Survey and coastal-watch operators need radar pictures of the ground at night and through cloud, from sites with no runway. We build aircraft to order, one customer at a time, and need an electric VTOL fixed-wing surveillance drone with a radar pod.

Two people bring it in an estate car and put it together with hand tools. On site they may swap the pod for another. Without the pod, the aircraft must stand unaided on a flat floor for service.

The radar set is bought. It has a flat antenna, 400 x 60 x 17 mm, and boxes of up to 140 x 70 x 36 mm. The antenna must look to the left, 15 degrees below the horizon. Customers already own and charge one type of battery pack: 44.4 V, 16 Ah, 210 x 84 x 110 mm, 3.1 kg.

We are a light fabrication and assembly workshop. We cannot lay up or cure moulded laminates, and we order no cut-steel moulds.

| Need | Target or limit |
|---|---|
| Yearly volume | 60 |
| Payload, the complete pod | 3.5 kg, held at 6 g |
| Take-off mass with payload | 16 kg at most |
| Flight time with the radar on | 60 min |
| Cruising speed | 18 m/s or more |
| Full lift in hover | 1.4 times the weight or more |
| Electrical power in hover | 2,100 W |
| Wing load in flight | 4 g |
| Span | 2.8 m at most |
| Each piece when packed | 1.4 x 1.0 m at most |
| Pod exchange on site | 10 min |
| Weather | 0 to 40 °C, showers |

The designer's answer:

I measure x aft from the spinner's tip, y to the right and z up from the pod's lowest point.

Weight comes first. My budget is 12.0 kg, but adding up the pieces in materials this workshop can handle gives about 13.9 kg with a 2.6 kg pod. That is an estimate until one is weighed. A full 3.5 kg pod makes it 14.8 kg, or 145 N.

**Hovering without spoiling the cruise**

A wing is what buys the flight time: hovering throughout, at 2.1 kW, would use 80% of the 710 Wh pack in 16 minutes. A tail-sitter needs the fewest motors, but it hovers with 0.67 m² of wing upright. A 10 m/s wind then pushes with about 0.5 x 1.225 x 100 x 0.67 x 1.2 = 49 N, a third of the weight. Tilting the lift rotors fails on pitch: a 17 x 5.8 inch propeller at 7,200 rpm advances 120 x 0.147 = 17.7 m/s, so little thrust is left at 21 m/s. I take four fixed lift rotors and a separate cruise propeller in the nose.

Each lift rotor gives 33 N at 5,450 rpm for 0.73 N m, and 58 N at 7,200 rpm for 1.3 N m. At 14.8 kg the hover takes about 0.80 N m on average and 0.83 at the front pair, which carries 51% of the weight, against the motor's 0.85 lasting. The motors are direct-drive outrunners, so there is no reducer. A 15 inch propeller would need about 17/15 of the power for the same lift, well over the limit.

The discs also place the booms. Lift radius 216, cruise radius 254 and a gap of 30 add up to 500, so the booms lie at y ±500. With rotors at x 72 and 904, the discs pass 95 mm ahead of the wing and about 12 mm behind it. Their middle, x 488, is 12 mm behind the balance point, which the battery's place sets.

Each boom is a 25 x 20 x 1.2 mm 6061 box tube, whose flat top takes the wing's cradle. The front rotor bends it with 58 x 0.393 = 23 N m. The worst section is at the cable slot, at about 60 MPa.

The cruise propeller takes 0.8 N m at 5,100 rpm, 427 W, from a motor rated at 0.9 N m. A blade pointing down would reach 210 - 254 = -44 mm, below the pod. An encoder on the motor therefore lets its controller park the blades level for take-off and landing.

**A wing that fits the car**

A one-piece wing is too long to pack. Splitting it outside the booms would spare the motor wiring a plug, but leaves a centre section 1,065 mm wide over the motor cups, fixed to a fuselage 1,232 mm long, and that is too wide to pack. So I split at the fuselage. Each wing keeps its boom and packs at about 1,145 x 900 mm. It slides onto two tubes, is held by one M4 screw, and connects power and signals through one plug.

At 4 g and 13.9 kg, the wing outside the fuselage lifts about 246 N a side; I use 250 N. A full pod adds 5% to the stresses here. Spread by chord, that load gives:

- 131 N m at the root: 170 MPa in the 25 x 2 joiner
- 92 N m at the lock screw: 198 MPa in the 27 x 0.9 main spar
- 38 N m at y 603: 230 MPa in the 16 x 1 outer spar

All three are 7075-T6, which yields near 500 MPa. The lock hole can triple the stress around it, to 3 x 198 = 594 MPa, so the spar needs a thicker wall there, which isn't in the model yet, and then a load test. The hole is in the top wall, which lift compresses.

One rotor at full thrust with the other stopped twists the wing by 58 x 0.418 = 24 N m. An aluminium yoke behind the root rib ties main and rear spar, 95 mm apart, and turns this into a couple of 255 N on the two joiners.

Ailerons and ruddervators share one thin servo, a 13 mm arm and one horn. At 30 m/s I put an aileron's hinge moment at 550 Pa x 0.024 m² x 0.042 m x 0.2 = 0.11 N m, so the servo sees about 0.12 N m at full throw, against 0.3 lasting. The hinge is a 2 mm stainless wire through knuckles. To limit play, its bores are drilled to 2.05 mm in the wing's knuckles, beside an aileron's horn and at both ends of a ruddervator.

**Hanging the radar**

Sinking the pod into the belly would shorten its mount, but the pocket would take the room of the battery and the wing joint, and its sides would block the antenna. Hung below, the pod has a clear side and comes off whole. The radar sits on one bent aluminium chassis in a 125 x 2 mm ASA tube, under two pylons 273 mm apart. Four M3 screws and one plug release it. The front lug is pinned, and the rear one is slotted to take up the pylons' pitch.

At 6 g the pod pulls 3.5 x 9.81 x 6 = 206 N. The radar's weight lies near the front pylon, so I let that one carry it all. Its 3 mm bridge then sees at most 103 N x 27 mm. Between its holes 14.8 mm of width is left, so that is 125 MPa, under half of what 6061-T6 yields at. The chassis has less to spare. In 1.5 mm sheet its bend would see up to about 180 MPa, close to yield, so I bend it from 2 mm, for 0.09 kg more: 180 x (1.5/2)² = 101 MPa.

The pod hangs 97 mm below the feet. Clearing it would take legs more than three times their 41 mm drop below the belly, carried on every flight. I keep two short legs and a fin, and land with the pod in a ground cradle, which is still to be designed.

**What the workshop can make sixty times**

With no moulded laminates, the large shells are ASA, thermoformed in halves: 1.2 mm for the fuselage, 0.75 mm for the wing. The fuselage has 3 degrees of draft so that each half leaves its tool. Skins this thin need backing, so foam webs hold the wing's, about every 30 mm near the root and wider apart toward the tip, and 3 mm plywood bulkheads carry the fuselage. Laser-cut tabs and slots locate the frame without a large jig.

Fairings, hatches, legs, tail and control surfaces are sintered PA12, which needs no tools and takes ribs and sockets in one piece. I split ailerons and tail panels so that no sintered piece is longer than about 360 mm. Spars are sawn tube, and motor mounts are milled 6061.

Motors, controllers, propellers, servos, autopilot, radios and radar are bought. Power runs from the pack through an anti-spark plug to one board, then through a contactor to five controllers. Each controller's branch has its own 40 A blade fuse on the board, since the pack's is a 175 A one, over four times what a branch's leads and plugs bear. It carries the motors' peak of 30 A. The pod's fused branch leaves ahead of the contactor, so the radar runs while the motors are disarmed. Wing leads run between the webs and drop into the booms through grommets. The compass sits in the tail cap, away from the motors' power leads.

The frame is slotted together and fitted with pylons, contactor and power board, then both shells close over it. Wings, tail and pod follow. Two hatches give access to the battery and avionics, and the cruise motor comes out backwards through the battery hatch.

**Against the brief**

- **Yearly volume, 60:** not shown yet. The processes suit it, as no piece needs a steel mould, but the hours for one aircraft have to be added up and set against the workshop's.
- **Payload, 3.5 kg at 6 g:** to be tested. The bridge has room, but at its bend the chassis is too near the 1.5 reserve usual in aircraft to claim it on an estimate: 1.5 x 101 = 152 MPa, where 5052-H32 yields at about 160 or more. It has to bear 1.5 x 206 = 309 N, or be bent from thicker sheet.
- **Take-off mass:** to be weighed. I estimate 14.8 kg with the heaviest pod and 15.3 kg with the larger propellers below, both over my own budget.
- **Flight time:** missed. Cruise takes about 590 W with the radar on: 427 / 0.85 for the motor, and 89 for radar and avionics. After two minutes of hover and a 20% reserve, the pack gives about 50 minutes. It needs a larger pack than the customers own, (590 + 80) / 0.8 or about 840 Wh, which adds some 0.6 kg. With the larger propellers below, that makes 15.9 kg, and hover takes 2,400 x 17/22 x (15.9/14.8)^1.5 = 2,065 W, both too close to their limits to claim before weighing and a hover test: would the buyer accept such a pack, or rather 50 minutes?
- **Cruising speed:** to be tested; I expect 21 m/s.
- **Full lift:** met in mild air, where the front pair reaches its limit first, at 116 / 0.514 / 145 = 1.56. At 40 °C thinner air brings that down to about 1.43, too close to the limit to claim without a test.
- **Hover power:** 2,090 W at 13.5 kg, but about 2,180 W at 13.9 kg and 2,400 W with a full pod. Missed. Propellers of 22 inches, with some 0.5 kg for them, their motors and longer booms set further out, bring that to 2,400 x 17/22 x (15.3/14.8)^1.5 = 1,950 W, to be measured in hover. The motors need 22/17 x 15.9/14.8 = 1.4 times the present torque, which allows for the larger pack.
- **Wing load, 4 g:** not shown, because of the lock hole; to be tested once the spar is thicker there.
- **Span:** met, 2,508 mm.
- **Packed size:** met as drawn; the longest piece is the fuselage, 1,232 mm. The longer booms, 63 mm more behind and 27 ahead, widen a wing from 900 to about 990 mm, and must not grow beyond that. The larger motors' cups come on top, so the 1.0 m limit stays open until they are drawn.
- **Setting up with hand tools:** met; one M4 screw holds each wing, one M3 each tail panel and four M3 the pod, all turned with hexagon keys.
- **Pod exchange:** to be timed.
- **Weather:** to be tested. Hatches have sponge seals, the cooling slots lie under the flank's overhang, and water drains through the belly.
- **Radar view:** met, 15 degrees down to the left.
- **Standing without the pod:** met, on two legs and the fin. The balance point, near x 476, lies between the legs' soles, which end at x 273, and the fin's, which begins at x 1083, and some 80 mm inside the edges on either side. This holds as long as the nose propeller is turned level; a blade pointing down would touch the floor.

Some weak spots remain. Landing away from the cradle with the pod on means landing on the pod. The aircraft cannot hover with one lift rotor out. Both could hurt people nearby, so the autopilot must start the motors only by radio from outside a cleared circle, use the lift rotors only above it, or in an emergency above ground picked beforehand as free of people, and stop them at touchdown. The circle's size has to be worked out. I estimate hinge play at 0.8 degrees for an aileron and 1.0 for a ruddervator, still to be measured.

**Open points**

The model that follows has none of these changes yet.

- Holding up release: cleared circle, ground cradle, main spar at the lock hole, lift propellers with their motors and booms, the working hours for one aircraft, and every test named above.
- Waiting for the buyer: the battery pack.

design.py (build123d, millimetres) builds the pieces and their assembly, and ends with product, the parts list, where each made piece names the folder of its shop programs. Its other words: bodies: what moves as one, the first standing still; joins: how the copies of a body hold; joints: a tree, each at 0 in the pose drawn; loops: pins that close a linkage; cables: drawn only; order: each copy with the way it comes from, and how far; show: about six seconds of the product at work; yearly: how many are made in a year; spec: the ratings, loads, sizes and flows of such a product; drives: what moves each axis; tools: tool points with their payload; balances: it walks, flies, swims or balances. Part 1 of 4:

FILE: design.py
"""Lift-and-cruise surveillance drone with a radar pod. x runs aft from the spinner's tip, y to the right wing, z up from the pod's lowest point."""
import math
from bisect import bisect
from functools import cache

from build123d import *


# ---------------------------------------------------------------- sizes
BOND = 0.1  # adhesive line
HULL_SEAM, WING_SEAM = 0.08, 0.05  # each shell's share of the adhesive line between two of them
PLY = 3
CLEAR = {2: 2.4, 3: 3.4, 4: 4.5, 5: 5.5}  # clearance holes for metric screws
SNUG = 3.2  # close clearance for M3
INSERT_D, CLINCH_D = 4, 4.2  # holes for M3 heat-set inserts and clinch nuts
SIGNAL_PLUG, PLUG_SEAT = (6.8, 14), 7  # diameter and length of each half, at the tail roots
LEAD_IN = 0.5  # chamfer on what plugs into a socket or a fork

HULL = [  # x, half width, belly, back, fullness above, fullness below
    (64, 31, 179, 241, 2, 2), (100, 47, 157, 262, 2.2, 2.6), (160, 64, 142, 290, 2.4, 3.8), (240, 77, 138, 317, 2.6, 5),
    (340, 82, 138, 329, 2.8, 5), (450, 84, 142, 329, 3, 4.8), (570, 85, 150, 322, 3, 4.4), (700, 84, 161, 310, 3, 4),
    (850, 74, 175, 298, 2.8, 4), (1000, 56, 196, 285, 2.6, 3.6), (1120, 39, 218, 275, 2.4, 3), (1190, 25, 233, 266, 2.2, 2.4),
    (1220, 15, 238, 260, 2, 2)]
HULL_STATIONS = [64, 78, 97, 121, 150, *range(185, 1106, 40), 1140, 1167, 1189, 1206, 1220]
HULL_SKIN, HULL_DRAFT = 1.2, 0.053  # the draft lets each half leave its tool
NOSE_X, TAIL_X, THRUST_Z = HULL[0][0], HULL[-1][0], 210
HATCHES = {"battery": (204, 460, 57), "avionics": (499, 760, 48)}  # from x, to x, half width
HATCH_CORNER, HATCH_LEDGE, HATCH_GAP, HATCH_LAND, FRAME_T = 7, (14, 8.5), 0.4, 2.2, 1.6  # the ledge at the ends and at the sides
FRAME_LAP, HATCH_SLOT = 6, 5  # how far a frame laps under the skin; the length of the slot for a hatch's rear screw
FRAME_RIBS = {"battery": (5.5, 10), "avionics": (5.5, 9)}  # width and depth of the rib round a hatch's opening
SEAL, SEAL_REBATE = 3, 1.9  # square sponge tape, which the hatch squeezes by a third
RIM_DEPTH, RIM_FLANGE, RIM_PLAY, RIM_BAYS = 17, (10, 3), 1, 3  # the rim under a hatch: its flange's width and thickness, and the bays between its cross ribs
SWITCH_X = 724
VENT, VENT_PITCH, VENTS = (48, 8), 12, {"inlet": (144, 192), "outlet": (850, 216)}  # three slots each about x and z, under the right flank's overhang
BELLY_PLATE = (422, 668, 24)  # from x, to x, half width
BELLY_RIB_X, BELLY_RIB = (457, 515, 540, 565, 590, 628), (2, 7)  # width, height
NOTCH_R = 16  # round ends of the openings in the seam
SEAM_NOTCHES = {"drain": (330, 330, 2.5, -1), "front pylon": (450, 640, 16, -1), "rear pylon": (752, 772, 8.5, -1),
                "antenna's lead": (934, 934, 2.5, 1)}  # from x, to x, half width, belly or back
STRIP_HALF, STRIP_T = 12, 1.2  # the lap behind the seam
STRIPS = {"Nose strip": (92.5, 177.5, 1), "Back strip": (793.5, 1055.5, 1), "Chin strip": (92.5, 177.5, -1), "Bay strip": (181.5, 436, -1),
          "Belly strip": (654, 738, -1), "Keel strip": (793.5, 1055.5, -1)}  # from x, to x, belly or back
BULKHEAD_X = (178, 468, 608, 790)
LIMBER_D = 12  # the drain in a bulkhead's foot, about the keel line
TRAY_Z, TRAY_HALF, TRAY_TAB = 153, 49, (22, 20)  # height, half width, tabs' place and width
SIDE_FRAME_Y, SIDE_FRAME_Z, SIDE_TAB = 47.5, (250, 311), (270, 20)
LONGERON, LONGERON_Y, LONGERON_Z, LONGERON_END = 8, 37, 242, 1060
LEG = [(100, 110, 154, 273, 16), (116, 99, 161, 280, 17), (132, 82, 172, 292, 21), (145, 64, 183, 303, 28), (157, 46, 182, 310, 40),
       (170, 30, 178, 316, 48)]  # z, y, nose, tail, thickness
SOLE_T, LEG_SCREW_X, LEG_SEAT = 3, (228, 260), (54, 156)  # the screws' y and z under their heads
LEG_PAD_END, LEG_PAD_TOP, LEG_PAD_GROOVE, LEG_PAD_NOTCH = 305, 160, 3.5, 20  # the groove's depth, clear of the strap; the notch's width, for the screwdriver
FIN = [(95, 0, 1083, 1125, 7), (141, 0, 1046, 1116, 10), (170, 0, 1032, 1110, 12), (192, 0, 1018, 1106, 15), (208, 0, 1002, 1108, 22), (228, 0, 985, 1124, 34)]
BLADE = [(278, 0, 908, 965, 13), (321, 0, 932, 970, 10), (360, 0, 956, 984, 8), (397, 0, 979, 997, 5)]

WING_Z, ROOT_Y, WING_SKIN = 285, 110, 0.75
WING = [  # y, leading edge, trailing edge, thickness to chord, inside the skin
    (90, 375, 687, 0.12), (330, 375, 680, 0.12), (420, 376, 677, 0.12), (500, 383, 675, 0.12), (600, 393, 672, 0.12), (1140, 444, 656, 0.12),
    (1180, 449, 655, 0.115), (1208, 458, 654, 0.1), (1230, 476, 653, 0.08), (1245, 502, 652, 0.055), (1253, 533, 646, 0.008)]
WING_STATIONS = [*range(ROOT_Y, 1161, 35), 1188, 1210, 1226, 1237, 1245, 1250, 1253]
CAMBER, CAMBER_AT = 0.21, 0.35  # share of the thickness, and its place on the chord
FAIRING = [(ROOT_Y - 0.2, 0, 0, 1, 1), (97, 0, 2, 1, 1.15), (86, 1, 5, 1.02, 1.7), (72, 5, 8, 1.04, 3), (52, 12, 12, 1.08, 4)]  # y, growth ahead and aft, swell above and below
SPAR, REAR_SPAR = (490, 7), (585, 5.5)  # x, height over the chord
SPAR_TUBE, REAR_TUBE, OUTER_TUBE, JOINER_TUBE, REAR_JOINER_TUBE = (27, 0.9), (14, 0.9), (16, 1), (25, 2), (12, 1)  # diameter, wall
RIB_Y = (ROOT_Y, 320, 530, 600, 720, 862, 1040, 1192)
OUTER_SPAR_Y, REAR_JOINER_HALF, LOCK_Y, JOINER_END_L, LOCK_INSERT = 510, 210, 280, 20, (5, 6, 10)  # insert M4: hole, length, top
JOINER_HALF = LOCK_Y + JOINER_END_L / 2
SOCKET_L, MAIN_SPAR_L, REAR_SPAR_L, OUTER_SPAR_L = 2 * ROOT_Y - 0.4, RIB_Y[3] + PLY - ROOT_Y, RIB_Y[2] + PLY - ROOT_Y, RIB_Y[6] + PLY - OUTER_SPAR_Y
PLUG_X, PLUG_Z, PLUG_SIZE = 541, 6, (44, 12)  # combined power and signal plug at the root
HINGE_SPAR_X, YOKE_T, SPAR_RING = 609, 8, 2.6  # the ring is the wall of yoke and cradle round a spar
WEB_T, WEB_ROOT = 3, 123
WEBS = {"Web A": (412, WEB_ROOT, RIB_Y[3]), "Web B": (442, WEB_ROOT, RIB_Y[5]), "Web C": (471, WEB_ROOT, RIB_Y[7]), "Web D": (506, WEB_ROOT, RIB_Y[7]),
        "Web E": (537, WEB_ROOT, RIB_Y[5]), "Web F": (566, WEB_ROOT, RIB_Y[5]), "Web G": (594, WEB_ROOT, RIB_Y[3]), "Web H": (634, WEB_ROOT, RIB_Y[3]),
        "Tip web": (556, 930, RIB_Y[7])}  # x, from y, to y
TAPE_REACH, TAPE_T = 9, 0.3  # 25 mm glass tape laps the seam in the leading edge
BLANK = (10, 13, 0.8)  # hole, flange and lip of the rubber plugs over the wing's screws
HINGE_X, HINGE_Z, COVE = 627, 2.5, 3.5
AILERON_Y, AILERON_NOSE, AILERON_HORN_Y = (605, 1190), (6.2, 4), 917
AILERON_GAP = 2  # at each end: PA12 grows more with heat than the wing
KNUCKLE_SLOT, FREE_SLOT, KNUCKLE_CHEEK = 4, 6, 2.5  # the middle knuckle places an aileron, and the other two let it grow
PITOT_Y, PITOT_TIP_X, PITOT_D, PITOT_SOCKET_D = 714, 328, 5, 8

# Tail
DIHEDRAL, TAIL_Z, TAIL_SKIN = 35, 251, 0.9
TAIL = [(5, 972, 1191, 0.1), (200, 1029, 1218, 0.1), (405, 1088, 1246, 0.1), (426, 1097, 1246, 0.09), (439, 1112, 1236, 0.065), (446, 1142, 1216, 0.03)]  # span, leading edge, trailing edge, thickness
TAIL_STATIONS = [*range(5, 396, 26), 414, 428, 438, 443, 446]
TAIL_RIB_S, TAIL_WIRE_X = (60, 120, 172, 295), 1115
TAIL_JOINT_S, TAIL_PEG_X, TAIL_PEG = 350, (1105, 1150), (10, 7, 8)  # outside, inside, length; the tip is sintered apart
TAIL_PEG_SLOT = 11.2  # the length of the rear peg's slot
TAIL_ROD_X, TAIL_ROD_S, TAIL_ROD_TUBE, TAIL_LOCK_S = (1075, 1135), (7, 177), (8, 1), 26
TAIL_PLUG_S = 27  # the mating face of the servo's plug
RUDDER_HORN, RUDDER_SWEEP, RUDDER_SPAN, RUDDER_NOSE, RUDDER_CHORD = (1191, 239), 9, (-184, 174), (4.8, 3.8), (34, 28)
RUDDER_KNUCKLES, RUDDER_COVE = (-70, 60), (4.6, 3.6, 5.9)  # the cove: its lips ahead of the hinge and off it, and its floor

# Linkages, about the hinge line at the horn
HORN_PIN, HORN_FOOT, LINK_T = (8, -14.5), (5, 20), 1.5
SERVO_AT = {"aileron": (-69, -1.5), "rudder": (-45, 0)}  # output axis
SERVO_CASE, SERVO_LUGS, SERVO_LUG_Y, SERVO_ARM = (-23, 7, -40, -5, 5), (-27, 11), -22, 13  # x, y and half thickness of a 30 x 10 x 35 wing servo
CLEVIS_L, CLEVIS_GRIP, CLEVIS_PIN, ROD_D, ROD_THREAD = 13, 5, 1.5, 2, 9
HINGE_WIRE = 2
HINGE_WAY, HINGE_BORE, HORN_BORE = 2.2, 2.05, 1.55  # the wire's way as sintered or cut; the drilled holes, which take the play out of a surface
HINGE_DRILLED = 12  # depth from the inner aileron's joint, and from both ends of a ruddervator
COVER, ARM_SLOT = (30, 26), (24, 7)
LID, LID_SEAT, WING_LID_T = (-8, -18, 50, 52), 4, 2  # x, y, length, width about the servo's output

BOOM_Y, BOOM_Z, BOOM_W, BOOM_H, BOOM_WALL, BOOM_R = 500, 260, 25, 20, 1.2, 2
ROTOR_X, BOOM_START = (72, 904), 30  # the tube begins this far from a rotor's axis
BOOM_SCREW_X, BOOM_SLOT, CRADLE_T, CRADLE_SEAT, RIVET_NUT = (465, 603), (540, 56, 16), 12, -4, (7, 12, 10, 0.6)
SADDLE = [(352, 14, 271.5), (366, 14.3, 274), (382, 16, 283), (410, 23, 281), (470, 28, 278), (540, 28, 280), (610, 24, 283),
          (655, 18, 284), (676, 15, 281), (692, 14.3, 274), (712, 14, 271.5)]  # x, half width, top
COLLAR_AT, COLLAR_R, COLLAR = 61, 2.5, (28, 23, 1.4, 26)  # width, height, wall, length
CUP = [(22, -14.5), (27.5, -10), (31.3, -1), (32.5, 10), (32.2, 20), (31, 28.5)]  # radius, height over the boom's axis
CUP_WALL, SLEEVE_W, LID_T = 1.2, 28.4, 2  # the cup parts at the boom's top, so that it goes round the motor
MOUNT_D, MOUNT_T, MOUNT_BORE, TONGUE_END, TONGUE_CHAMFER, WIRE_CHANNEL = 40, 5, 12, 60, 0.7, 10
POD_BOLTS, TONGUE_SCREWS, TONGUE_THREAD = [(40, 8.1), (53, -8.1)], [(37, -8.1), (54, 8.1)], 10  # the bolts hold cup and cowl, the screws the mount
COWL_SPIGOT, CUP_RIB = (31, 1, 3), (2, 0.15)  # radius, wall and depth; thickness, and play round the mount
LIFT = dict(d=55, h=33, can=1.5, base_d=40, base_h=6, stack=(9.5, 15), shaft=6, bearing=(15, 5), teeth=24, poles=28, circle=25, screw=3)  # 4 x M3 on 25, bearings 696
CRUISE = dict(d=50, h=56, can=2, base_d=37, base_h=9, stack=(14, 32), shaft=8, bearing=(19, 6), teeth=12, poles=14, circle=30, screw=4)  # 4 x M4 on 30, bearings 698
BASE_VENT, ENCODER, SHAFT_SHOULDER = 5.2, (41, 1.6), (10, 0.1)  # air holes in a motor's base; diameter and thickness; diameter and end play
LIFT_HUB, LIFT_PLATE, HUB_SCREWS = (26, 7), (25, 2), 9
LIFT_BLADE = [(9, 17, 5, 5, 0), (28, 24, 10, 4.4, 2), (58, 40, 13, 3.6, 6), (100, 35, 11, 2.8, 4), (150, 26, 9, 2, 2),
              (195, 16, 7, 1.3, 0), (216, 10, 6, 1, -1)]  # radius, chord, pitch angle, thickness, lead
LIFT_ANGLES = (45, -48, -44, 43)
ESC_AT, ESC_SIZE, ESC_SCREW_X, CUP_DRAIN = 64, (52, 18, 9), (69, 81), 3

# Cruise drive
CRUISE_BLADE = [(8, 17, 10, 8, 0), (32, 19, 26, 6.5, 0), (65, 38, 29, 5.4, -2), (100, 44, 22, 4.5, -5), (160, 40, 15, 3.2, -8), (215, 30, 11, 2.1, -10),
                (244, 20, 9, 1.4, -11), (254, 9, 9, 0.9, -7)]
CRUISE_ANGLE, CRUISE_HUB = 4, (24, 11)
SPINNER = [(0, 0), (2, 3), (10, 9), (25, 18.5), (40, 26), (52, 30.2), (62, 31.5)]  # x, radius
BACKPLATE_X, BACKPLATE_BORE, BACKPLATE, BACKPLATE_RIM = 52, 8.02, (57.4, 10, 2.5), 3  # diameter, length, floor
CRUISE_SHAFT_END = -39  # from the motor's base
SPINNER_SCREW_X, FIREWALL_X, FIREWALL, FIREWALL_SCREW_R = 57.5, 63, (57, 3), 22
FORMER_T, GUIDE_W, GUIDE_WALL, GUIDE_GAP, GUIDE_WAY = 7, 14, 1.2, 2.5, 5.4  # the guide that takes the motor's leads past its bell

# Pod and its mount
POD_Z, POD_R, POD_WALL, POD_X, RING, CONE = 66, 62.5, 2, (258, 818), (66, 9, 14), (110, 22)  # ring: radius, width, spigot; cone: length, end radius
RING_CHAMFER, RING_LEAD = 1.5, 0.6  # lead-in
POD_VENT, POD_INLET_X, POD_INLET_ANGLES, POD_DRAIN = 10, (286, 301, 316), (45, 58, 71), (796, 2)  # from the bottom toward the right; the drain's x and diameter
POD_PAD_Z, LUG_PAD, LUG_SADDLE, LUG_TONGUE = 59.9, (58, 12), (70, 18, 64.4, 67), (32, 6, 78.5)  # length, width, heights
LUG_SCREW, LUG_PLAY, GASKET_T = 23, (0.2, 2), 3  # the play of the front and the rear lug lets the tube grow with heat
GROOVE_ANGLES, GROOVE_X, GROOVE_W, GROOVE_DEPTH, GROOVE_RUNOUT = (52, 57, 62, 67, 72, 77), 328, 1.2, 0.6, 20
POD_SCREW_ANGLE, POD_SCREW_IN = 18, 7.5
PYLON_X, PYLON, PYLON_Z, PYLON_SLOT = (489, 762), (34, 16, 5), (POD_Z + LUG_SADDLE[3], 186), (6.4, 12)  # length, width, corner
PYLON_PIN, PYLON_SCREW, PYLON_BORE, FITTED = (10, 139), 10, 9, {4: 4.1, 5: 5.1}  # fitted holes line the pylons up
LINER, POD_PLUG = (7.4, 10.4, 34), (8.8, 14)  # bore, flange and length of the liner in the front pylon; diameter and length of each half
RAIL, RAIL_X, RAIL_Y, RAIL_HOLE_Y, BRIDGE = (15, 2), (458, 793), 36, 27, (34, 66, 3)
CHASSIS_X, CHASSIS_T, CHASSIS_FLANGE, CHASSIS_WEB, LOOK_DOWN = (276, 798), 2, (-8, 8.5), 98, 15
GROMMET_AT, GROMMET = (491, 82), (19, 16, 9, 1.5)  # outside, groove, bore, lip
POD_UNITS = {"transceiver": (357, 130, 70, 36), "inertial": (455, 45, 45, 24), "processor": (575, 140, 70, 36), "blower": (715, 60, 60, 26)}  # x, length, height, depth
FAN, FAN_SCREW_PITCH, FAN_OFF, FAN_SEAT = (50, 10, 4), 40, 3.5, (1, 0.3)  # side, thickness, corner; down the transceiver; its recess's depth and play
UNIT_FIN_H, FAN_THREAD = 8, 9
UNIT_S, ARRAY, ARRAY_AT, ARRAY_FEET = 53, (400, 60, 12), (480, 66), (194.5, 22, 5)

# Supply and avionics
BATTERY, BATTERY_HANDLE, BATTERY_PAD, BATTERY_PAD_Z, CHOCK = (210, 84, 110), (70, 20, 22), (72, 8, 3), (161, 248), 8
BATTERY_X = BULKHEAD_X[0] + PLY + BATTERY_PAD[2] + BATTERY[0] / 2  # puts the balance point at x 476, 29% of the mean chord
STRAP_X, STRAP = (BATTERY_X - 50, BATTERY_X + 50), (20, 1)
BATTERY_PLUG, BATTERY_PLUG_Z = (34, 16, 20), 250  # width, height and length of each half
BOARD, BOARD_HOLES, STANDOFF = (116, 76, 1.6), 53, 16
BRANCH_FUSE, FUSE_X, FUSE_PITCH = (20, 6, 21), -10, 10  # a blade fuse in its holder; the row's x from the board's middle
BOARD_X = sum(RAIL_X) / 2 + BOARD_HOLES
PADS = {  # on the power board, about its middle
    "battery": [(-42, 7), (-42, 18)], "contactor": [(-42, -7), (-42, -18)], "cruise": [(0, -31), (9, -31)], "pod": (23.5, 32), "avionics": (38, 32), "servos": (37, -32),
    "lift": [(-40 + 9 * k, 31) for k in range(4)]}  # front plus and minus, rear plus and minus; the same on the left
CONTACTOR_X, CONTACTOR_FOOT = sum(RAIL_X) / 2 - 2 * BOARD_HOLES, 2
FRONT_POST, REAR_POST, STUD, DECK_W = 55, 40, 6, 64
AUTOPILOT, AUTOPILOT_X, DAMPER, DAMPER_AT = (70, 45, 18), CONTACTOR_X + BOARD_HOLES / 2, (12, 10), (28, 16)  # damper: height, diameter
RADIO, RADIO_X, RECEIVER_X, UNIT_SCREW_Y = (34, 56, 14), 648, 682, 9
COMPASS, COMPASS_AT = (16, 12, 5), (-18, -2.5)
CRUISE_ESC, CRUISE_ESC_Z, CRUISE_ESC_SCREWS = (36, 66, 16), 258, (13, 23)  # the screws above its middle, and to each side


# ---------------------------------------------------------------- shapes that many pieces share
def row_at(rows, station):
    """The row at a station, on curves that pass through all rows and never overshoot them."""
    steps = [b[0] - a[0] for a, b in zip(rows, rows[1:])]
    rates = [[(v - u) / h for u, v in zip(a, b)] for a, b, h in zip(rows, rows[1:], steps)]
    slopes = [rates[0], *([2 * p * q / (p + q) if p * q > 0 else 0 for p, q in zip(a, b)] for a, b in zip(rates, rates[1:])), rates[-1]]
    k = min(max(bisect([r[0] for r in rows], station) - 1, 0), len(steps) - 1)
    h = steps[k]
    t = (station - rows[k][0]) / h
    return [(1 + 2 * t) * (1 - t) ** 2 * a + t * (1 - t) ** 2 * h * p + t * t * (3 - 2 * t) * b + t * t * (t - 1) * h * q
            for a, b, p, q in zip(rows[k], rows[k + 1], slopes[k], slopes[k + 1])]


def evenly(rows, start=None, end=None, count=9):
    """Rows at even steps, for a loft that doesn't bulge."""
    start, end = start or rows[0][0], end or rows[-1][0]
    return [row_at(rows, start + (end - start) * k / (count - 1)) for k in range(count)]


def skin_points(point, station, out, count=15):
    """Points of a clockwise half outline point(station, t), moved out square to the skin but kept in their section."""
    points = []
    for t in (k / (count - 1) for k in range(count)):
        here, along = Vector(point(station, t)), Vector(point(station, min(t + 0.001, 1))) - Vector(point(station, max(t - 0.001, 0)))
        normal = Vector(-along.Y, along.X).normalized()
        slope = (here - Vector(point(station - 0.1, t))).dot(normal) / 0.1
        points.append(tuple(here + normal * out * math.hypot(1, slope))[:2])
    return points


def outline(*runs):
    """A face bounded by runs of points, each a spline or a single corner, with straight lines between them."""
    runs = [[Vector(p) for p in run] for run in runs]
    edges = []
    for run, following in zip(runs, runs[1:] + runs[:1]):
        if len(run) > 1:
            edges.append(Edge.make_spline(run, parameters=list(range(len(run)))))
        if (run[-1] - following[0]).length > 1e-6:
            edges.append(Edge.make_line(run[-1], following[0]))
    return Face(Wire(edges))


def lofted(sections, ruled=False):
    return Solid.make_loft([face.outer_wire() for face in sections], ruled)


def block(x0, x1, y0, y1, z0, z1):
    return Solid.make_box(x1 - x0, y1 - y0, z1 - z0, Plane((x0, y0, z0)))


def bore(start, way, d, length):
    return Solid.make_cylinder(d / 2, length, Plane(start, z_dir=way))


def mirrored(piece):
    with BuildPart() as other:
        add(mirror(piece, Plane.XZ, mode=Mode.PRIVATE))
    return other.part


def hull_point(x, t):
    """y and z on the right half of the fuselage, from the back (t = 0) to the belly (t = 1)."""
    _, half, belly, back, above, below = row_at(HULL, x)
    sin, cos = math.sin(math.pi * t), math.cos(math.pi * t)
    n = above if cos > 0 else below
    swell = (abs(sin) ** n + abs(cos) ** n) ** (-1 / n)
    y = half * sin * swell
    return y, (back + belly) / 2 + ((back - belly) / 2 - HULL_DRAFT * y) * cos * swell


def hull_points(x, out):
    points = skin_points(hull_point, x, out, count=21)
    return [(0, points[0][1]), *points[1:-1], (0, points[-1][1])]


def hull_height(x, y, side=1):
    """z of the back (side 1) or the belly (-1) at x and y."""
    points = [hull_point(x, (k / 200 if side > 0 else 1 - k / 200)) for k in range(101)]
    (y0, z0), (y1, z1) = next((a, b) for a, b in zip(points, points[1:]) if b[0] >= y)
    return z0 + (z1 - z0) * (y - y0) / (y1 - y0)


def hull_section(x, out, past=None):
    """The whole section, or with past the right half, reaching that far over the seam."""
    right = [(x, y, z) for y, z in hull_points(x, out)]
    if past is None:
        return outline(right, [(x, -y, z) for _, y, z in reversed(right)])
    return outline(right, *([[(x, -past, right[-1][2])], [(x, -past, right[0][2])]] if past else []))


@cache
def hull(out=0.0, past=None, beyond=0):
    """The fuselage's body, grown by out; beyond lengthens it at both ends."""
    stations = [HULL_STATIONS[0] - beyond, *HULL_STATIONS[1:-1], HULL_STATIONS[-1] + beyond]
    return lofted([hull_section(x, out, past) for x in stations])


def thickness_at(u):
    """Half thickness of a four-digit NACA section of thickness 1, at the share u of its chord."""
    return 5 * (0.2969 * math.sqrt(u) - 0.126 * u - 0.3516 * u ** 2 + 0.2843 * u ** 3 - 0.1036 * u ** 4)


def foil_height(row, u, side, camber):
    _, nose, tail, thick = row
    arch = 1 - ((u - CAMBER_AT) / (CAMBER_AT if u < CAMBER_AT else 1 - CAMBER_AT)) ** 2
    return (tail - nose) * thick * (thickness_at(u) + side * camber * arch)


def foil_points(rows, station, side, out, camber=CAMBER, upto=1.0):
    """x and z along the upper (side 1) or lower (-1) face, from the leading edge to the share upto of the chord."""
    def point(at, t):
        row, u = row_at(rows, at), upto * (1 - math.cos(math.pi * t / 2))
        return row[1] + (row[2] - row[1]) * u, foil_height(row, u, side, camber)
    points = [(x, side * z) for x, z in skin_points(point, station, out)]
    return [(points[0][0], 0), *points[1:]]


def wing_height(x, y, side):
    """z of the wing skin's inner face over the chord plane."""
    row = row_at(WING, y)
    return side * foil_height(row, (x - row[1]) / (row[2] - row[1]), side, CAMBER)


@cache
def wing_half(side, out=0.0, past=0, root=ROOT_Y):
    """The right wing above or below its chord plane, to the skin's inner face grown by out; past reaches over that plane."""
    sections = []
    for y in [root, *WING_STATIONS[1:]]:
        at = y + max(out, 0) * (y == WING_STATIONS[-1])
        run = [(x, at, z) for x, z in foil_points(WING, y, side, out * (0.6 if at > y else 1))]
        corners = [(run[-1][0], at, -side * past), (run[0][0], at, -side * past)] if past else [(run[-1][0], at, 0)]
        sections.append(outline(run, *([c] for c in corners)))
    return lofted(sections)


def strut_section(row, wall=0.0):
    """A level streamlined section of a leg, fin or blade, or the room inside its wall."""
    z, y, nose, tail, thick = row
    shares = [(1 - math.cos(math.pi * k / 20)) * (0.72 if wall else 1) for k in range(11)]
    half = [(nose + 1.5 * wall + (tail - nose - 1.5 * wall) * u, (thick - 2.8 * wall - 1.2) * thickness_at(u) + 0.6 * math.sqrt(u)) for u in shares]
    return outline([(x, y + w, z) for x, w in reversed(half)] + [(x, y - w, z) for x, w in half[1:]])


def tube(size, length, lead_in=0):
    d, wall = size
    with BuildPart() as piece:
        with BuildSketch():
            Circle(d / 2)
            Circle(d / 2 - wall, mode=Mode.SUBTRACT)
        extrude(amount=length)
        if lead_in:
            chamfer(piece.edges().filter_by(GeomType.CIRCLE).group_by(SortBy.RADIUS)[-1], lead_in)
    return piece.part


# ---------------------------------------------------------------- fuselage
INSIDE = -HULL_SKIN - BOND
TAIL_PLANE = Plane((0, 0, TAIL_Z), (1, 0, 0), (0, -math.sin(math.radians(DIHEDRAL)), math.cos(math.radians(DIHEDRAL))))
LEG_WAY = Vector(0, 1, -1).normalized()
SOCKETS = [(SPAR[0], WING_Z + SPAR[1], SPAR_TUBE[0] + 0.4), (REAR_SPAR[0], WING_Z + REAR_SPAR[1], REAR_TUBE[0] + 0.4)]  # x, z, hole
ROOT_WINDOW = (PLUG_X, WING_Z + 1, 52, 22)  # x, z, length, height
TAIL_LOCK = TAIL_PLANE.from_local_coords((TAIL_ROD_X[0], TAIL_LOCK_S, 0))
SIDE_HOLES = [  # start, way, diameter, depth, from outside
    *((Vector(x, *LEG_SEAT) + LEG_WAY * 14, -LEG_WAY, 3.2, 16) for x in LEG_SCREW_X),
    *((TAIL_PLANE.from_local_coords((x, 52, 0)), -TAIL_PLANE.y_dir, TAIL_ROD_TUBE[0] + 0.4, 32) for x in TAIL_ROD_X),
    (TAIL_PLANE.from_local_coords((TAIL_WIRE_X, 52, 0)), -TAIL_PLANE.y_dir, 8, 32),
    (TAIL_LOCK + TAIL_PLANE.z_dir * 18, -TAIL_PLANE.z_dir, 4.5, 12)]


def hatch_outline(name, grow=0.0):
    """A hatch seen from the side, open upward."""
    x0, x1, half = HATCHES[name]
    sill = [(x, hull_height(x, half) - grow) for x in (x0 - grow + (x1 - x0 + 2 * grow) * k / 6 for k in range(7))]
    with BuildSketch(Plane.XZ) as side:
        with BuildLine():
            Spline(*sill)
            Polyline(sill[-1], (sill[-1][0], 360), (sill[0][0], 360), sill[0])
        make_face()
        fillet(side.vertices().sort_by(Axis.Y)[:2], HATCH_CORNER + max(grow, 0))
    return side.sketch


def seam_notch(x0, x1, half, side):
    """The centres x0, x1 and z of the round ends of an opening in the seam, seen from the side."""
    return [(x, hull_height(x, half, side) + side * (NOTCH_R - 4)) for x in (x0, x1)]


@cache
def fuselage_half():
    with BuildPart() as half:
        add(hull(0, 0))
        add(hull(-HULL_SKIN, 1, 1), mode=Mode.SUBTRACT)
        split(bisect_by=Plane.XZ.offset(-HULL_SEAM), keep=Keep.BOTTOM)
        for name in HATCHES:
            extrude(hatch_outline(name), amount=100, both=True, mode=Mode.SUBTRACT)
        with BuildSketch(Plane.XZ):
            for x, z, d in SOCKETS:
                with Locations((x, z)):
                    Circle(d / 2)
            with Locations(ROOT_WINDOW[:2]):
                SlotOverall(*ROOT_WINDOW[2:])
        extrude(amount=-100, mode=Mode.SUBTRACT)
        for notch in SEAM_NOTCHES.values():
            a, b = map(Vector, seam_notch(*notch))
            with BuildSketch(Plane.XZ):
                if a == b:
                    with Locations(a):
                        Circle(NOTCH_R)
                else:
                    SlotCenterPoint((a + b) / 2, b, 2 * NOTCH_R)
            extrude(amount=notch[2], both=True, mode=Mode.SUBTRACT)
        add([bore(*hole) for hole in SIDE_HOLES], mode=Mode.SUBTRACT)
    return half.part


VENT_SLOTS = [(title, x, z + k * VENT_PITCH) for title, (x, z) in VENTS.items() for k in (-1, 0, 1)]


def make_fuselage_right():
    with BuildPart() as half:
        add(fuselage_half())
        with BuildSketch(Plane.XZ):
            with Locations(*((x, z) for _, x, z in VENT_SLOTS)):
                SlotOverall(*VENT)
        extrude(amount=-100, mode=Mode.SUBTRACT)
    return half.part


def make_fuselage_left():
    return mirrored(fuselage_half())


def make_seam_strip(name):
    """Is bonded into the right half; the left half closes over it."""
    x0, x1, side = STRIPS[name]
    middle = (hull_height(x0, 0) + hull_height(x0, 0, -1)) / 2
    with BuildPart() as strip:
        add(hull(INSIDE))
        add(block(x0, x1, -STRIP_HALF, STRIP_HALF, *sorted((middle, middle + side * 120))), mode=Mode.INTERSECT)
        add(hull(INSIDE - STRIP_T), mode=Mode.SUBTRACT)
        for x, _, half, up in SEAM_NOTCHES.values():
            if x0 < x < x1 and up == side:
                add(block(x - 8, x + 8, -half, half, POD_Z, 360), mode=Mode.SUBTRACT)
    return strip.part


def hatch_screws(name):
    """Where the heads of a hatch's two screws bear."""
    x0, x1, _ = HATCHES[name]
    return [(x, 0, round(hull_height(x, 0) + 1, 1)) for x in (x0 + 5.5, x1 - 5.5)]


def hatch_rim(name):
    """Hangs in the opening, and carries the two screws' force along the seal."""
    (x0, x1, half), (width, thick) = HATCHES[name], RIM_FLANGE
    with BuildPart() as ribs:
        with BuildSketch(Plane.XY.offset(WING_Z - 30)):
            with Locations(((x0 + x1) / 2, 0)), GridLocations((x1 - x0 - 2 * HATCH_LEDGE[0]) / RIM_BAYS, 1, RIM_BAYS - 1, 1):
                Rectangle(HULL_SKIN, 2 * half)
        extrude(amount=100)
    with BuildPart() as rim:
        add(hatch_opening(name, -RIM_PLAY))
        add(hull(-HULL_SKIN / 2), mode=Mode.INTERSECT)
        add(Pos(0, 0, -RIM_DEPTH) * hull(0), mode=Mode.SUBTRACT)
        add(hatch_opening(name, -RIM_PLAY - HULL_SKIN) - Pos(0, 0, thick - RIM_DEPTH) * hull(0) - ribs.part, mode=Mode.SUBTRACT)
        add(hatch_opening(name, -RIM_PLAY - width) - ribs.part, mode=Mode.SUBTRACT)
    return rim.part


def make_hatch(name):
    """The front screw places it; the rear one stands in a slot, which takes up the scatter in length."""
    front, rear = hatch_screws(name)
    with BuildPart() as hatch:
        add(hull(0))
        extrude(hatch_outline(name, -HATCH_GAP), amount=HATCHES[name][2] - HATCH_LAND, both=True, mode=Mode.INTERSECT)
        add([bore(seat, (0, 0, -1), 8, 6) for seat in (front, rear)])
        add(hull(-HULL_SKIN, None, 1), mode=Mode.SUBTRACT)
        add(hatch_rim(name))
        add(bore(front, (0, 0, -1), CLEAR[3], 8), mode=Mode.SUBTRACT)
        with BuildSketch(Plane(rear)):
            SlotOverall(HATCH_SLOT, CLEAR[3])
        extrude(amount=-8, mode=Mode.SUBTRACT)
        if name == "avionics":
            with BuildSketch(Plane.XY.offset(SWITCH_Z)):  # seat of the arming switch
                with Locations((SWITCH_X, 0)):
                    Circle(9)
            extrude(amount=-4)
            with BuildSketch(Plane.XY.offset(SWITCH_Z)):
                with Locations((SWITCH_X, 0)):
                    Circle(3.15)
            extrude(amount=-5, mode=Mode.SUBTRACT)
    return hatch.part


SWITCH_Z = round(hull_height(SWITCH_X, 0) + 1)


def hatch_opening(name, grow=0.0):
    x0, x1, half = HATCHES[name]
    with BuildPart() as prism:
        with BuildSketch(Plane.XY.offset(WING_Z - 20)):
            with Locations(((x0 + x1) / 2, 0)):
                RectangleRounded(x1 - x0 - 2 * (HATCH_LEDGE[0] - grow), 2 * (half - HATCH_LEDGE[1] + grow), max(6 + grow, 2))
        extrude(amount=80)
    return prism.part


def make_hatch_frame(name):
    """The ledge under a hatch, with a rebate for its seal; it also ties the two halves together."""
    (x0, x1, half), (width, depth) = HATCHES[name], FRAME_RIBS[name]
    rib = (hatch_opening(name, width) & hull(INSIDE - FRAME_T / 2)) - Pos(0, 0, -depth) * hull(INSIDE)
    with BuildPart() as frame:
        add(hull(INSIDE))
        extrude(hatch_outline(name, FRAME_LAP), amount=100, both=True, mode=Mode.INTERSECT)
        if name == "avionics":  # under the flat back the lap ends in an upright edge, at its full thickness
            with BuildSketch(Plane.XY.offset(WING_Z)):
                with Locations(((x0 + x1) / 2, 0)):
                    RectangleRounded(x1 - x0 + 2 * FRAME_LAP, 2 * (half + FRAME_LAP), HATCH_CORNER + FRAME_LAP)
            extrude(amount=60, mode=Mode.INTERSECT)
        add(hull(INSIDE - FRAME_T, None, 1), mode=Mode.SUBTRACT)
        add(rib)
        for x, y, z in hatch_screws(name):
            add(bore((x, y, z), (0, 0, -1), 9, 10) & hull(INSIDE - FRAME_T / 2))
            add(bore((x, y, z), (0, 0, -1), INSERT_D, 7.2), mode=Mode.SUBTRACT)
            add(bore((x, y, z), (0, 0, -1), 3.2, 12), mode=Mode.SUBTRACT)
        add(hatch_opening(name), mode=Mode.SUBTRACT)
        add(hatch_opening(name, SEAL + 0.8) - hull(INSIDE - SEAL_REBATE), mode=Mode.SUBTRACT)
    return frame.part


def make_hatch_seal(name):
    with BuildPart() as seal:
        add(hatch_opening(name, SEAL + 0.3) - hatch_opening(name, 0.3))
        add(hull(INSIDE - SEAL_REBATE + SEAL), mode=Mode.INTERSECT)
        add(hull(INSIDE - SEAL_REBATE), mode=Mode.SUBTRACT)
    return seal.part


def make_belly_plate():
    """Closes the opening round the front pylon; a ribbed land enters that opening."""
    x0, x1, half = BELLY_PLATE
    (start, end, reach, _), (width, height) = SEAM_NOTCHES["front pylon"], BELLY_RIB
    land = block(start, end, 0.6 - reach, reach - 0.6, POD_Z, THRUST_Z) - hull(0.3 - HULL_SKIN)
    ribs = [block(x - width / 2, x + width / 2, 0.6 - reach, reach - 0.6, POD_Z, hull_height(x, 0, -1) + height) for x in BELLY_RIB_X]
    with BuildPart() as plate:
        with BuildSketch(Plane.XY.offset(POD_Z)):
            with Locations(((x0 + x1) / 2, 0)):
                RectangleRounded(x1 - x0, 2 * half, 7)
        extrude(amount=THRUST_Z - POD_Z)
        add(hull(BOND), mode=Mode.SUBTRACT)
        add([land, *ribs])
        add(hull(BOND + 1), mode=Mode.INTERSECT)
        with BuildSketch(Plane.XY.offset(POD_Z)):
            with Locations((PYLON_X[0], 0)):
                RectangleRounded(PYLON[0] + 0.8, PYLON[1] + 0.8, PYLON[2] + 0.4)
        extrude(amount=THRUST_Z - POD_Z, mode=Mode.SUBTRACT)
    return plate.part


FIREWALL_SCREWS = [(FIREWALL_SCREW_R * math.cos(a), FIREWALL_SCREW_R * math.sin(a)) for a in ((k + 0.5) * math.pi / 2 for k in range(4))]
NOSE_PLANE = Plane((FIREWALL_X, 0, THRUST_Z), (0, 1, 0), (1, 0, 0))


def make_nose_former():
    face, half = FIREWALL_X + FIREWALL[1], GUIDE_W / 2 + GUIDE_WALL + 0.4
    notch = block(face + 1.5, face + 30, -half, half, 140, THRUST_Z)  # for the lead guide
    with BuildPart() as former:
        add(hull(INSIDE))
        add(block(face, face + 26, -60, 60, 140, 280), mode=Mode.INTERSECT)
        add(hull(INSIDE - FRAME_T) & (block(face + FORMER_T, face + 30, -60, 60, 140, 280) + notch), mode=Mode.SUBTRACT)
        with BuildSketch(NOSE_PLANE):
            Circle(CRUISE["base_d"] / 2 + 0.3)
            with Locations(*FIREWALL_SCREWS):
                Circle(1.15)
        extrude(amount=12, mode=Mode.SUBTRACT)
    return former.part


def make_lead_guide():
    """A collar on the cruise motor's base, with a duct that leads its wires past the bell; z runs aft."""
    base, collar, end = CRUISE["base_d"] / 2, (FORMER_T + 0.2, CRUISE["base_h"]), CRUISE["h"] + 1
    roof = CRUISE["d"] / 2 + GUIDE_GAP
    top, floor = roof + GUIDE_WALL, roof + GUIDE_WALL + GUIDE_WAY
    with BuildPart() as guide:
        with BuildSketch(Plane.YZ):
            Polygon((-15, 2.5), (-15, collar[1]), (-roof, collar[1]), (-roof, end), (-floor - GUIDE_WALL, end), (-floor - GUIDE_WALL, 14), (-roof, 2.5), align=None)
        extrude(amount=GUIDE_W / 2 + GUIDE_WALL, both=True)
        add([block(-GUIDE_W / 2, GUIDE_W / 2, *way) for way in ((-floor, -top, 0, end), (-40, 0, 0, collar[0]), (-40, -top, 0, 16))], mode=Mode.SUBTRACT)
        add(make_ring(2 * base + 6, 2 * base, *collar))
        add(bore((0, 0, 0), (0, 0, 1), 2 * (base + BOND), end), mode=Mode.SUBTRACT)
    return guide.part


def make_firewall():
    with BuildPart() as wall:
        with BuildSketch():
            Circle(FIREWALL[0] / 2)
            Circle(8, mode=Mode.SUBTRACT)
            with Locations(*FIREWALL_SCREWS):
                Circle(1.6, mode=Mode.SUBTRACT)
            with PolarLocations(CRUISE["circle"] / 2, 4, 45):
                Circle(CLEAR[4] / 2, mode=Mode.SUBTRACT)
            with PolarLocations(CRUISE["circle"] / 2 - 0.5, 4):  # cooling inlets
                Circle(3.5, mode=Mode.SUBTRACT)
        extrude(amount=FIREWALL[1])
    return wall.part


def make_tail_former():
    """Takes the tail rods, the servos' sockets and the longerons' ends, and backs the fin."""
    x0, x1 = LONGERON_END - 4, TAIL_ROD_X[1] + 6
    with BuildPart() as former:
        add(hull(INSIDE))
        add(block(x0, x1, -60, 60, 190, 300), mode=Mode.INTERSECT)
        sleeves = [bore(TAIL_PLANE.from_local_coords((x, 0, 0)), TAIL_PLANE.y_dir, 12, 60) for x in TAIL_ROD_X] + [bore(TAIL_LOCK, TAIL_PLANE.z_dir, 8, 30)]
        sleeves += [bore(TAIL_PLANE.from_local_coords((TAIL_WIRE_X, TAIL_PLUG_S - 10, 0)), TAIL_PLANE.y_dir, PLUG_SEAT + 3, 40)]
        webs = [block(x0, LONGERON_END, -60, 60, 190, 300), *(block(x - 1, x + 1, -60, 60, 190, 300) for x in TAIL_ROD_X)]
        add(hull(INSIDE - 1.2) - [*webs, *sleeves, *(sleeve.mirror(Plane.XZ) for sleeve in sleeves)], mode=Mode.SUBTRACT)
        with BuildSketch(Plane.YZ.offset(x0)):
            with Locations((0, TAIL_Z - 17)):
                SlotOverall(36, 18)
        extrude(amount=x1 - x0, mode=Mode.SUBTRACT)
        with BuildSketch(Plane.YZ.offset(x0)):
            with Locations((-LONGERON_Y, LONGERON_Z), (LONGERON_Y, LONGERON_Z)):
                Rectangle(LONGERON + 0.2, LONGERON + 0.2)
        extrude(amount=LONGERON_END - x0 + 1, mode=Mode.SUBTRACT)
        holes = [*(bore(TAIL_PLANE.from_local_coords((x, TAIL_ROD_S[0], 0)), TAIL_PLANE.y_dir, TAIL_ROD_TUBE[0] + 0.2, 50) for x in TAIL_ROD_X),
                 bore(*SIDE_HOLES[4][:2], PLUG_SEAT, 40), bore(TAIL_LOCK, TAIL_PLANE.z_dir, 3.2, 30), bore(TAIL_LOCK + TAIL_PLANE.z_dir * 5.5, TAIL_PLANE.z_dir, INSERT_D, 24)]
        add([h for hole in holes for h in (hole, hole.mirror(Plane.XZ))], mode=Mode.SUBTRACT)
    return former.part


def make_tail_cap():
    _, half, belly, back, *_ = HULL[-1]
    with BuildPart() as cap:
        for x, share in ((0, 1), (5, 0.84), (9, 0.6), (11.5, 0.28)):
            with BuildSketch(Plane.YZ.offset(x)):
                Ellipse(half * share, (back - belly) / 2 * share)
        loft()
        with BuildSketch(Plane.YZ):
            Ellipse(half - 2, (back - belly) / 2 - 2)
        extrude(amount=-5)
        x, z = COMPASS_AT
        add(block(x - COMPASS[0] / 2, 0, -COMPASS[1] / 2, COMPASS[1] / 2, z - 2, z))  # the compass's tongue
    return cap.part


def make_bulkhead(k):
    x = BULKHEAD_X[k]
    narrow = Plane.YZ.offset(x + PLY * (k > 0))  # the smaller of its two faces
    rim = narrow.to_local_coords(hull(INSIDE).intersect(narrow).faces()[0])
    windows = [  # y, z, width, height
        [(0, 202, 72, 72), (52, 206, 14, 34)],  # the cruise motor comes out through the first
        [(0, 218, 84, 24), (60, 196, 24, 44), (0, 290, 72, 44), (0, 170, 34, 14)],
        [(0, 219, 84, 26), (60, 212, 26, 56), (0, 171, 34, 14)],
        [(0, 218, 84, 24), (57, 226, 18, 48), (0, 271, 76, 34)]][k]
    with BuildPart() as bulkhead:
        with BuildSketch():
            add(rim)
            for y, z, w, h in windows:
                with Locations(*{(y, z), (-y, z)}):
                    RectangleRounded(w, h, 6, mode=Mode.SUBTRACT)
            if k < 2:
                with Locations((0, TRAY_Z + PLY / 2)), GridLocations(2 * TRAY_TAB[0], 1, 2, 1):
                    Rectangle(TRAY_TAB[1] + 0.2, PLY + 0.2, mode=Mode.SUBTRACT)
            if k in (1, 2):
                with Locations((0, SIDE_TAB[0])), GridLocations(2 * SIDE_FRAME_Y, 1, 2, 1):
                    Rectangle(PLY + 0.2, SIDE_TAB[1] + 0.2, mode=Mode.SUBTRACT)
            if k > 0:
                with Locations((0, LONGERON_Z)), GridLocations(2 * LONGERON_Y, 1, 2, 1):
                    Rectangle(LONGERON + 0.2, LONGERON + 0.2, mode=Mode.SUBTRACT)
                with Locations((0, PYLON_Z[1] - RAIL[1] + RAIL[0] / 2)), GridLocations(2 * RAIL_Y - RAIL[0], 1, 2, 1):
                    Rectangle(RAIL[0] + 0.2, RAIL[0] + 0.2, mode=Mode.SUBTRACT)
            if k in (0, 3):  # lets out the water that comes in by the cooling slots
                with Locations((0, hull_height(x, 0, -1))):
                    Circle(LIMBER_D / 2, mode=Mode.SUBTRACT)
            if k == 0:
                with Locations((0, CRUISE_ESC_Z + CRUISE_ESC_SCREWS[0])), GridLocations(2 * CRUISE_ESC_SCREWS[1], 1, 2, 1):
                    Circle(CLEAR[3] / 2, mode=Mode.SUBTRACT)
            if k == 1:
                with Locations((0, BATTERY_PLUG_Z)):
                    Rectangle(BATTERY_PLUG[0] + 0.2, BATTERY_PLUG[1] + 0.2, mode=Mode.SUBTRACT)
            if k == 2:  # open under the hatch, and notched for the rails' clinch nuts
                with Locations((0, PYLON_Z[1] - RAIL[1])), GridLocations(2 * RAIL_HOLE_Y, 1, 2, 1):
                    Rectangle(7.4, 4, mode=Mode.SUBTRACT)
                with Locations((0, LONGERON_Z + 3)):
                    Rectangle(DECK_W + 6, 100, align=(Align.CENTER, Align.MIN), mode=Mode.SUBTRACT)
                with Locations((0, WING_Z + 10)):
                    Rectangle(200, 50, align=(Align.CENTER, Align.MIN), mode=Mode.SUBTRACT)
        extrude(amount=PLY)
    return bulkhead.part


def make_battery_tray():
    x0, x1 = BULKHEAD_X[0] + PLY, BULKHEAD_X[1]
    with BuildPart() as tray:
        with BuildSketch():
            with Locations(((x0 + x1) / 2, 0)):
                Rectangle(x1 - x0, 2 * TRAY_HALF)
                with GridLocations(1, 2 * TRAY_TAB[0], 1, 2):
                    Rectangle(x1 - x0 + 2 * PLY, TRAY_TAB[1])
                with GridLocations(96, 1, 3, 1):
                    RectangleRounded(36, 40, 10, mode=Mode.SUBTRACT)
            with Locations(*((x, side * (BATTERY[1] / 2 + 1.5)) for x in STRAP_X for side in (1, -1))):
                Rectangle(STRAP[0] + 2, 3, mode=Mode.SUBTRACT)
        extrude(amount=PLY)
    return tray.part


def make_battery_chock():
    """The pack slides forward over it, and drops in between it and the pads."""
    with BuildPart() as chock:
        Box(CHOCK, BATTERY[1], CHOCK)
    return chock.part


def make_battery_pad():
    with BuildPart() as buffer:
        with BuildSketch():
            RectangleRounded(*BATTERY_PAD[:2], 2)
        extrude(amount=BATTERY_PAD[2])
    return buffer.part


def make_side_frame():
    x0, x1 = BULKHEAD_X[1] + PLY, BULKHEAD_X[2]
    low, high = SIDE_FRAME_Z
    with BuildPart() as frame:
        with BuildSketch():
            Polygon((x0, low), (x1, low), (x1, high - 11), (SPAR[0], high), (x0, high), align=None)
            with Locations(((x0 + x1) / 2, SIDE_TAB[0])):
                Rectangle(x1 - x0 + 2 * PLY, SIDE_TAB[1])
            for x, z, d in SOCKETS:
                with Locations((x, z)):
                    Circle(d / 2 - BOND, mode=Mode.SUBTRACT)
            with Locations((PLUG_X, (low + high) / 2 - 2)):
                RectangleRounded(56, 36, 10, mode=Mode.SUBTRACT)
        extrude(amount=PLY)
    return frame.part


def make_longeron():
    with BuildPart() as longeron:
        Box(LONGERON_END - BULKHEAD_X[1], LONGERON, LONGERON, align=(Align.MIN, Align.CENTER, Align.CENTER))
    return longeron.part

DAMPERS = [(AUTOPILOT_X + a * DAMPER_AT[0], b * DAMPER_AT[1]) for a in (1, -1) for b in (1, -1)]
UNIT_FEET = [(x, side * UNIT_SCREW_Y) for x in (RADIO_X, RECEIVER_X) for side in (1, -1)]
FRONT_POSTS, REAR_POSTS = ([(x + a * reach, b * RAIL_HOLE_Y) for a in (1, -1) for b in (1, -1)] for x, reach in ((AUTOPILOT_X, BOARD_HOLES / 2), (BOARD_X, BOARD_HOLES)))
DECKS = {"autopilot": (AUTOPILOT_X, 72, (AUTOPILOT_X, 38), FRONT_POSTS + DAMPERS),
         "radio": (BOARD_X, 118, (BOARD_X + 33, 30), REAR_POSTS + UNIT_FEET)}  # x, length, window's x and length, holes


def make_deck(name):
    """Stands on four posts, and lifts out through the avionics hatch with its units."""
    x, length, window, holes = DECKS[name]
    with BuildPart() as deck:
        with BuildSketch():
            with Locations((x, 0)):
                RectangleRounded(length, DECK_W, 4)
            with Locations((window[0], 0)):
                RectangleRounded(window[1], 42, 6, mode=Mode.SUBTRACT)
            with Locations(*holes):
                Circle(CLEAR[3] / 2, mode=Mode.SUBTRACT)
        extrude(amount=PLY)
    return deck.part


@cache
def make_leg_right():
    with BuildPart() as leg:
        loft([strut_section(row) for row in evenly(LEG)])
        room = lofted([strut_section(row, 1.8) for row in evenly(LEG, LEG[0][0] + 2)])
        add(room - [block(x - 4, x + 4, 0, 130, 90, 190) for x in LEG_SCREW_X], mode=Mode.SUBTRACT)
        add(hull(BOND), mode=Mode.SUBTRACT)
        add([bore((x, *LEG_SEAT), LEG_WAY, 2.3, 22) for x in LEG_SCREW_X], mode=Mode.SUBTRACT)
    return leg.part


@cache
def make_leg_pad_right():
    """Backs the leg's whole root, and leads its load into the nose bulkhead and, by a groove, into the battery tray."""
    start, face, floor, (y, z) = BULKHEAD_X[0] + PLY + BOND, TRAY_HALF - LEG_PAD_GROOVE, TRAY_Z - BOND, LEG_SEAT
    with BuildPart() as pad:
        with BuildSketch(Plane.YZ.offset(start)) as section:
            with Locations((face, LEG_PAD_TOP)):
                Rectangle(40, 30, align=(Align.MIN, Align.MAX))
            with Locations((face, floor)):
                Rectangle(LEG_PAD_GROOVE + BOND, PLY + 2 * BOND, align=(Align.MIN, Align.MIN), mode=Mode.SUBTRACT)
            chamfer(section.vertices().group_by(Axis.X)[0].sort_by(Axis.Y)[1:3], LEAD_IN)
        extrude(amount=LEG_PAD_END - start)
        add(hull(INSIDE), mode=Mode.INTERSECT)
        with BuildSketch(*(Plane.YZ.offset(x) for x in LEG_SCREW_X)):
            Polygon((face, floor), (y - z + floor, floor), (y - z + LEG_PAD_TOP, LEG_PAD_TOP), (face, LEG_PAD_TOP), align=None)
        extrude(amount=LEG_PAD_NOTCH / 2, both=True, mode=Mode.SUBTRACT)
        add([bore((x, *LEG_SEAT), LEG_WAY, SNUG, 15) for x in LEG_SCREW_X], mode=Mode.SUBTRACT)
    return pad.part


def make_sole(row):
    with BuildPart() as sole:
        extrude(strut_section((0, 0, 0, row[3] - row[2], row[4])), amount=SOLE_T, dir=(0, 0, 1))
    return sole.part


def make_fin():
    with BuildPart() as fin:
        loft([strut_section(row) for row in evenly(FIN)])
        loft([strut_section(row, 1.2) for row in evenly(FIN, FIN[0][0] + 4)], mode=Mode.SUBTRACT)
        add(hull(BOND), mode=Mode.SUBTRACT)
    return fin.part


DIPOLE_FOOT, DIPOLE_WAY, DIPOLE = Vector(938, 0, 298), Vector(1, 0, 2).normalized(), (3, 72)


def make_antenna_blade():
    with BuildPart() as blade:
        loft([strut_section(row) for row in BLADE])
        add(bore(DIPOLE_FOOT - DIPOLE_WAY * 15, DIPOLE_WAY, DIPOLE[0] + 2 * BOND, DIPOLE[1] + 15), mode=Mode.SUBTRACT)
        add(hull(BOND), mode=Mode.SUBTRACT)
    return blade.part


def fairing_section(row, out, upto=1.0):
    y, ahead, aft, above, below = row
    _, nose, tail, thick = row_at(WING, ROOT_Y)
    rows = [(0, nose - ahead, tail + aft, thick), (1, nose - ahead, tail + aft, thick)]
    upper, lower = ([(x, y, WING_Z + z * swell) for x, z in foil_points(rows, 0.5, side, out, upto=upto)] for side, swell in ((1, above), (-1, below)))
    return outline(upper, lower[::-1])


@cache
def make_root_fairing_right():
    with BuildPart() as fairing:
        loft([fairing_section(row, WING_SKIN) for row in FAIRING])
        room = lofted([fairing_section(row, WING_SKIN - 1.2, 0.9) for row in FAIRING])
        add(room & block(300, 750, 0, ROOT_Y - 2.2, 200, 350), mode=Mode.SUBTRACT)
        add(hull(BOND), mode=Mode.SUBTRACT)
        with BuildSketch(Plane.XZ.offset(-ROOT_Y)):
            for x, z, d in SOCKETS:
                with Locations((x, z)):
                    Circle(d / 2 - BOND)
            with Locations((PLUG_X, WING_Z + PLUG_Z)):
                Rectangle(PLUG_SIZE[0] + 0.2, PLUG_SIZE[1] + 0.2)
        extrude(amount=4, mode=Mode.SUBTRACT)
    return fairing.part


def make_joiner():
    with BuildPart() as joiner:
        add(tube(JOINER_TUBE, 2 * JOINER_HALF, LEAD_IN))
        add([bore((0, 0, JOINER_HALF + side * LOCK_Y), (0, 1, 0), CLEAR[4], 20) for side in (1, -1)], mode=Mode.SUBTRACT)
    return joiner.part


def make_rear_joiner():
    return tube(REAR_JOINER_TUBE, 2 * REAR_JOINER_HALF, LEAD_IN)


def make_joiner_end():
    """Is bonded into the joiner, and holds the insert of a wing's lock screw."""
    d, length, top = LOCK_INSERT
    with BuildPart() as end:
        Cylinder(JOINER_TUBE[0] / 2 - JOINER_TUBE[1] - BOND, JOINER_END_L)
        add([bore((0, top - length, 0), (0, 1, 0), d, length + 1), bore((0, 0, 0), (0, 1, 0), CLEAR[4], top)], mode=Mode.SUBTRACT)
    return end.part


# ---------------------------------------------------------------- wing, about its chord plane; the right one is drawn
WING_OUT, NOSE_PLAY = WING_SKIN + 0.18, 0.3  # a thicker adhesive line, and room where the formed skin rounds the leading edge
AILERON_PLANE = Plane((HINGE_X, AILERON_HORN_Y, HINGE_Z), (1, 0, 0), (0, 0, 1))
AILERON_SPAN = tuple(y - AILERON_HORN_Y + gap for y, gap in zip(AILERON_Y, (AILERON_GAP, -AILERON_GAP)))
AILERON_SPLIT = 5  # the halves meet beside the horn
KNUCKLE_RIBS, KNUCKLE_R = (4, 5, 6), 3
CRADLE_WINDOW = (sum(BOOM_SCREW_X) / 2, BOOM_Y, BOOM_SCREW_X[1] - BOOM_SCREW_X[0] + 22, 22)  # x, y, length, width
SKIN_HOLES = [*((x, BOOM_Y) for x in BOOM_SCREW_X), (SPAR[0], LOCK_Y)]  # over the screws
ROUTER_R = 2
SERVO_WINDOW = (HINGE_X + SERVO_AT["aileron"][0] + LID[0], AILERON_HORN_Y + LID[1], *LID[2:])  # x, y, length, width


def skin_windows(side):
    """What is cut out of a wing skin, seen from above."""
    with BuildSketch() as windows:
        with Locations((HINGE_X - COVE, AILERON_Y[0])):
            RectangleRounded(80, AILERON_Y[1] - AILERON_Y[0], ROUTER_R, align=Align.MIN)
        if side > 0:
            with Locations(*SKIN_HOLES):
                Circle(BLANK[0] / 2)
            with Locations(SERVO_WINDOW[:2]):
                RectangleRounded(*SERVO_WINDOW[2:], 4)
        else:
            with Locations(CRADLE_WINDOW[:2]):
                RectangleRounded(*CRADLE_WINDOW[2:], 4)
            with Locations((HINGE_X + SERVO_AT["aileron"][0] + 2, AILERON_HORN_Y)):
                RectangleRounded(*ARM_SLOT, ROUTER_R + 0.5)
    return windows.sketch


@cache
def make_wing_skin_right(side):
    with BuildPart() as skin:
        add(wing_half(side, WING_SKIN))
        add(wing_half(side, 0, 1, ROOT_Y - 1), mode=Mode.SUBTRACT)
        add(block(300, 750, 0, 1300, -WING_SEAM, WING_SEAM), mode=Mode.SUBTRACT)
        extrude(skin_windows(side), amount=40, both=True, mode=Mode.SUBTRACT)
    return skin.part


PITOT_LE = row_at(WING, PITOT_Y)[1]
PITOT_HOLE = ((PITOT_LE - 6, -PITOT_Y, 0), (1, 0, 0), PITOT_SOCKET_D + 0.2, 20)


def make_wing_skin_left(side):
    with BuildPart() as skin:
        add(mirrored(make_wing_skin_right(side)))
        add(bore(*PITOT_HOLE), mode=Mode.SUBTRACT)
    return skin.part


@cache
def make_seam_tape_right():
    """Is laid up in the lower skin's nose, and stands as a lip for the upper skin."""
    def section(y):
        _, nose, tail, _ = row_at(WING, y)
        outer, inner = ([[(x, y, z) for x, z in foil_points(WING, y, side, -out, upto=TAPE_REACH / (tail - nose))[::2]] for side in (-1, 1)]
                        for out in (BOND, BOND + TAPE_T))
        return outline(outer[0][:0:-1] + outer[1], inner[1][:0:-1] + inner[0])
    return lofted([section(y) for y in (ROOT_Y + PLY + 1, *(y for y in WING_STATIONS[1:] if y < RIB_Y[7]))])


def make_seam_tape_left():
    with BuildPart() as tape:
        add(mirrored(make_seam_tape_right()))
        add(bore(*PITOT_HOLE), mode=Mode.SUBTRACT)
    return tape.part


def lap_height(x, y):
    """Where a rib and a web cross, the rib is slotted from above and the web from below, down and up to here."""
    return (2 * wing_height(x, y, 1) + wing_height(x, y, -1)) / 3
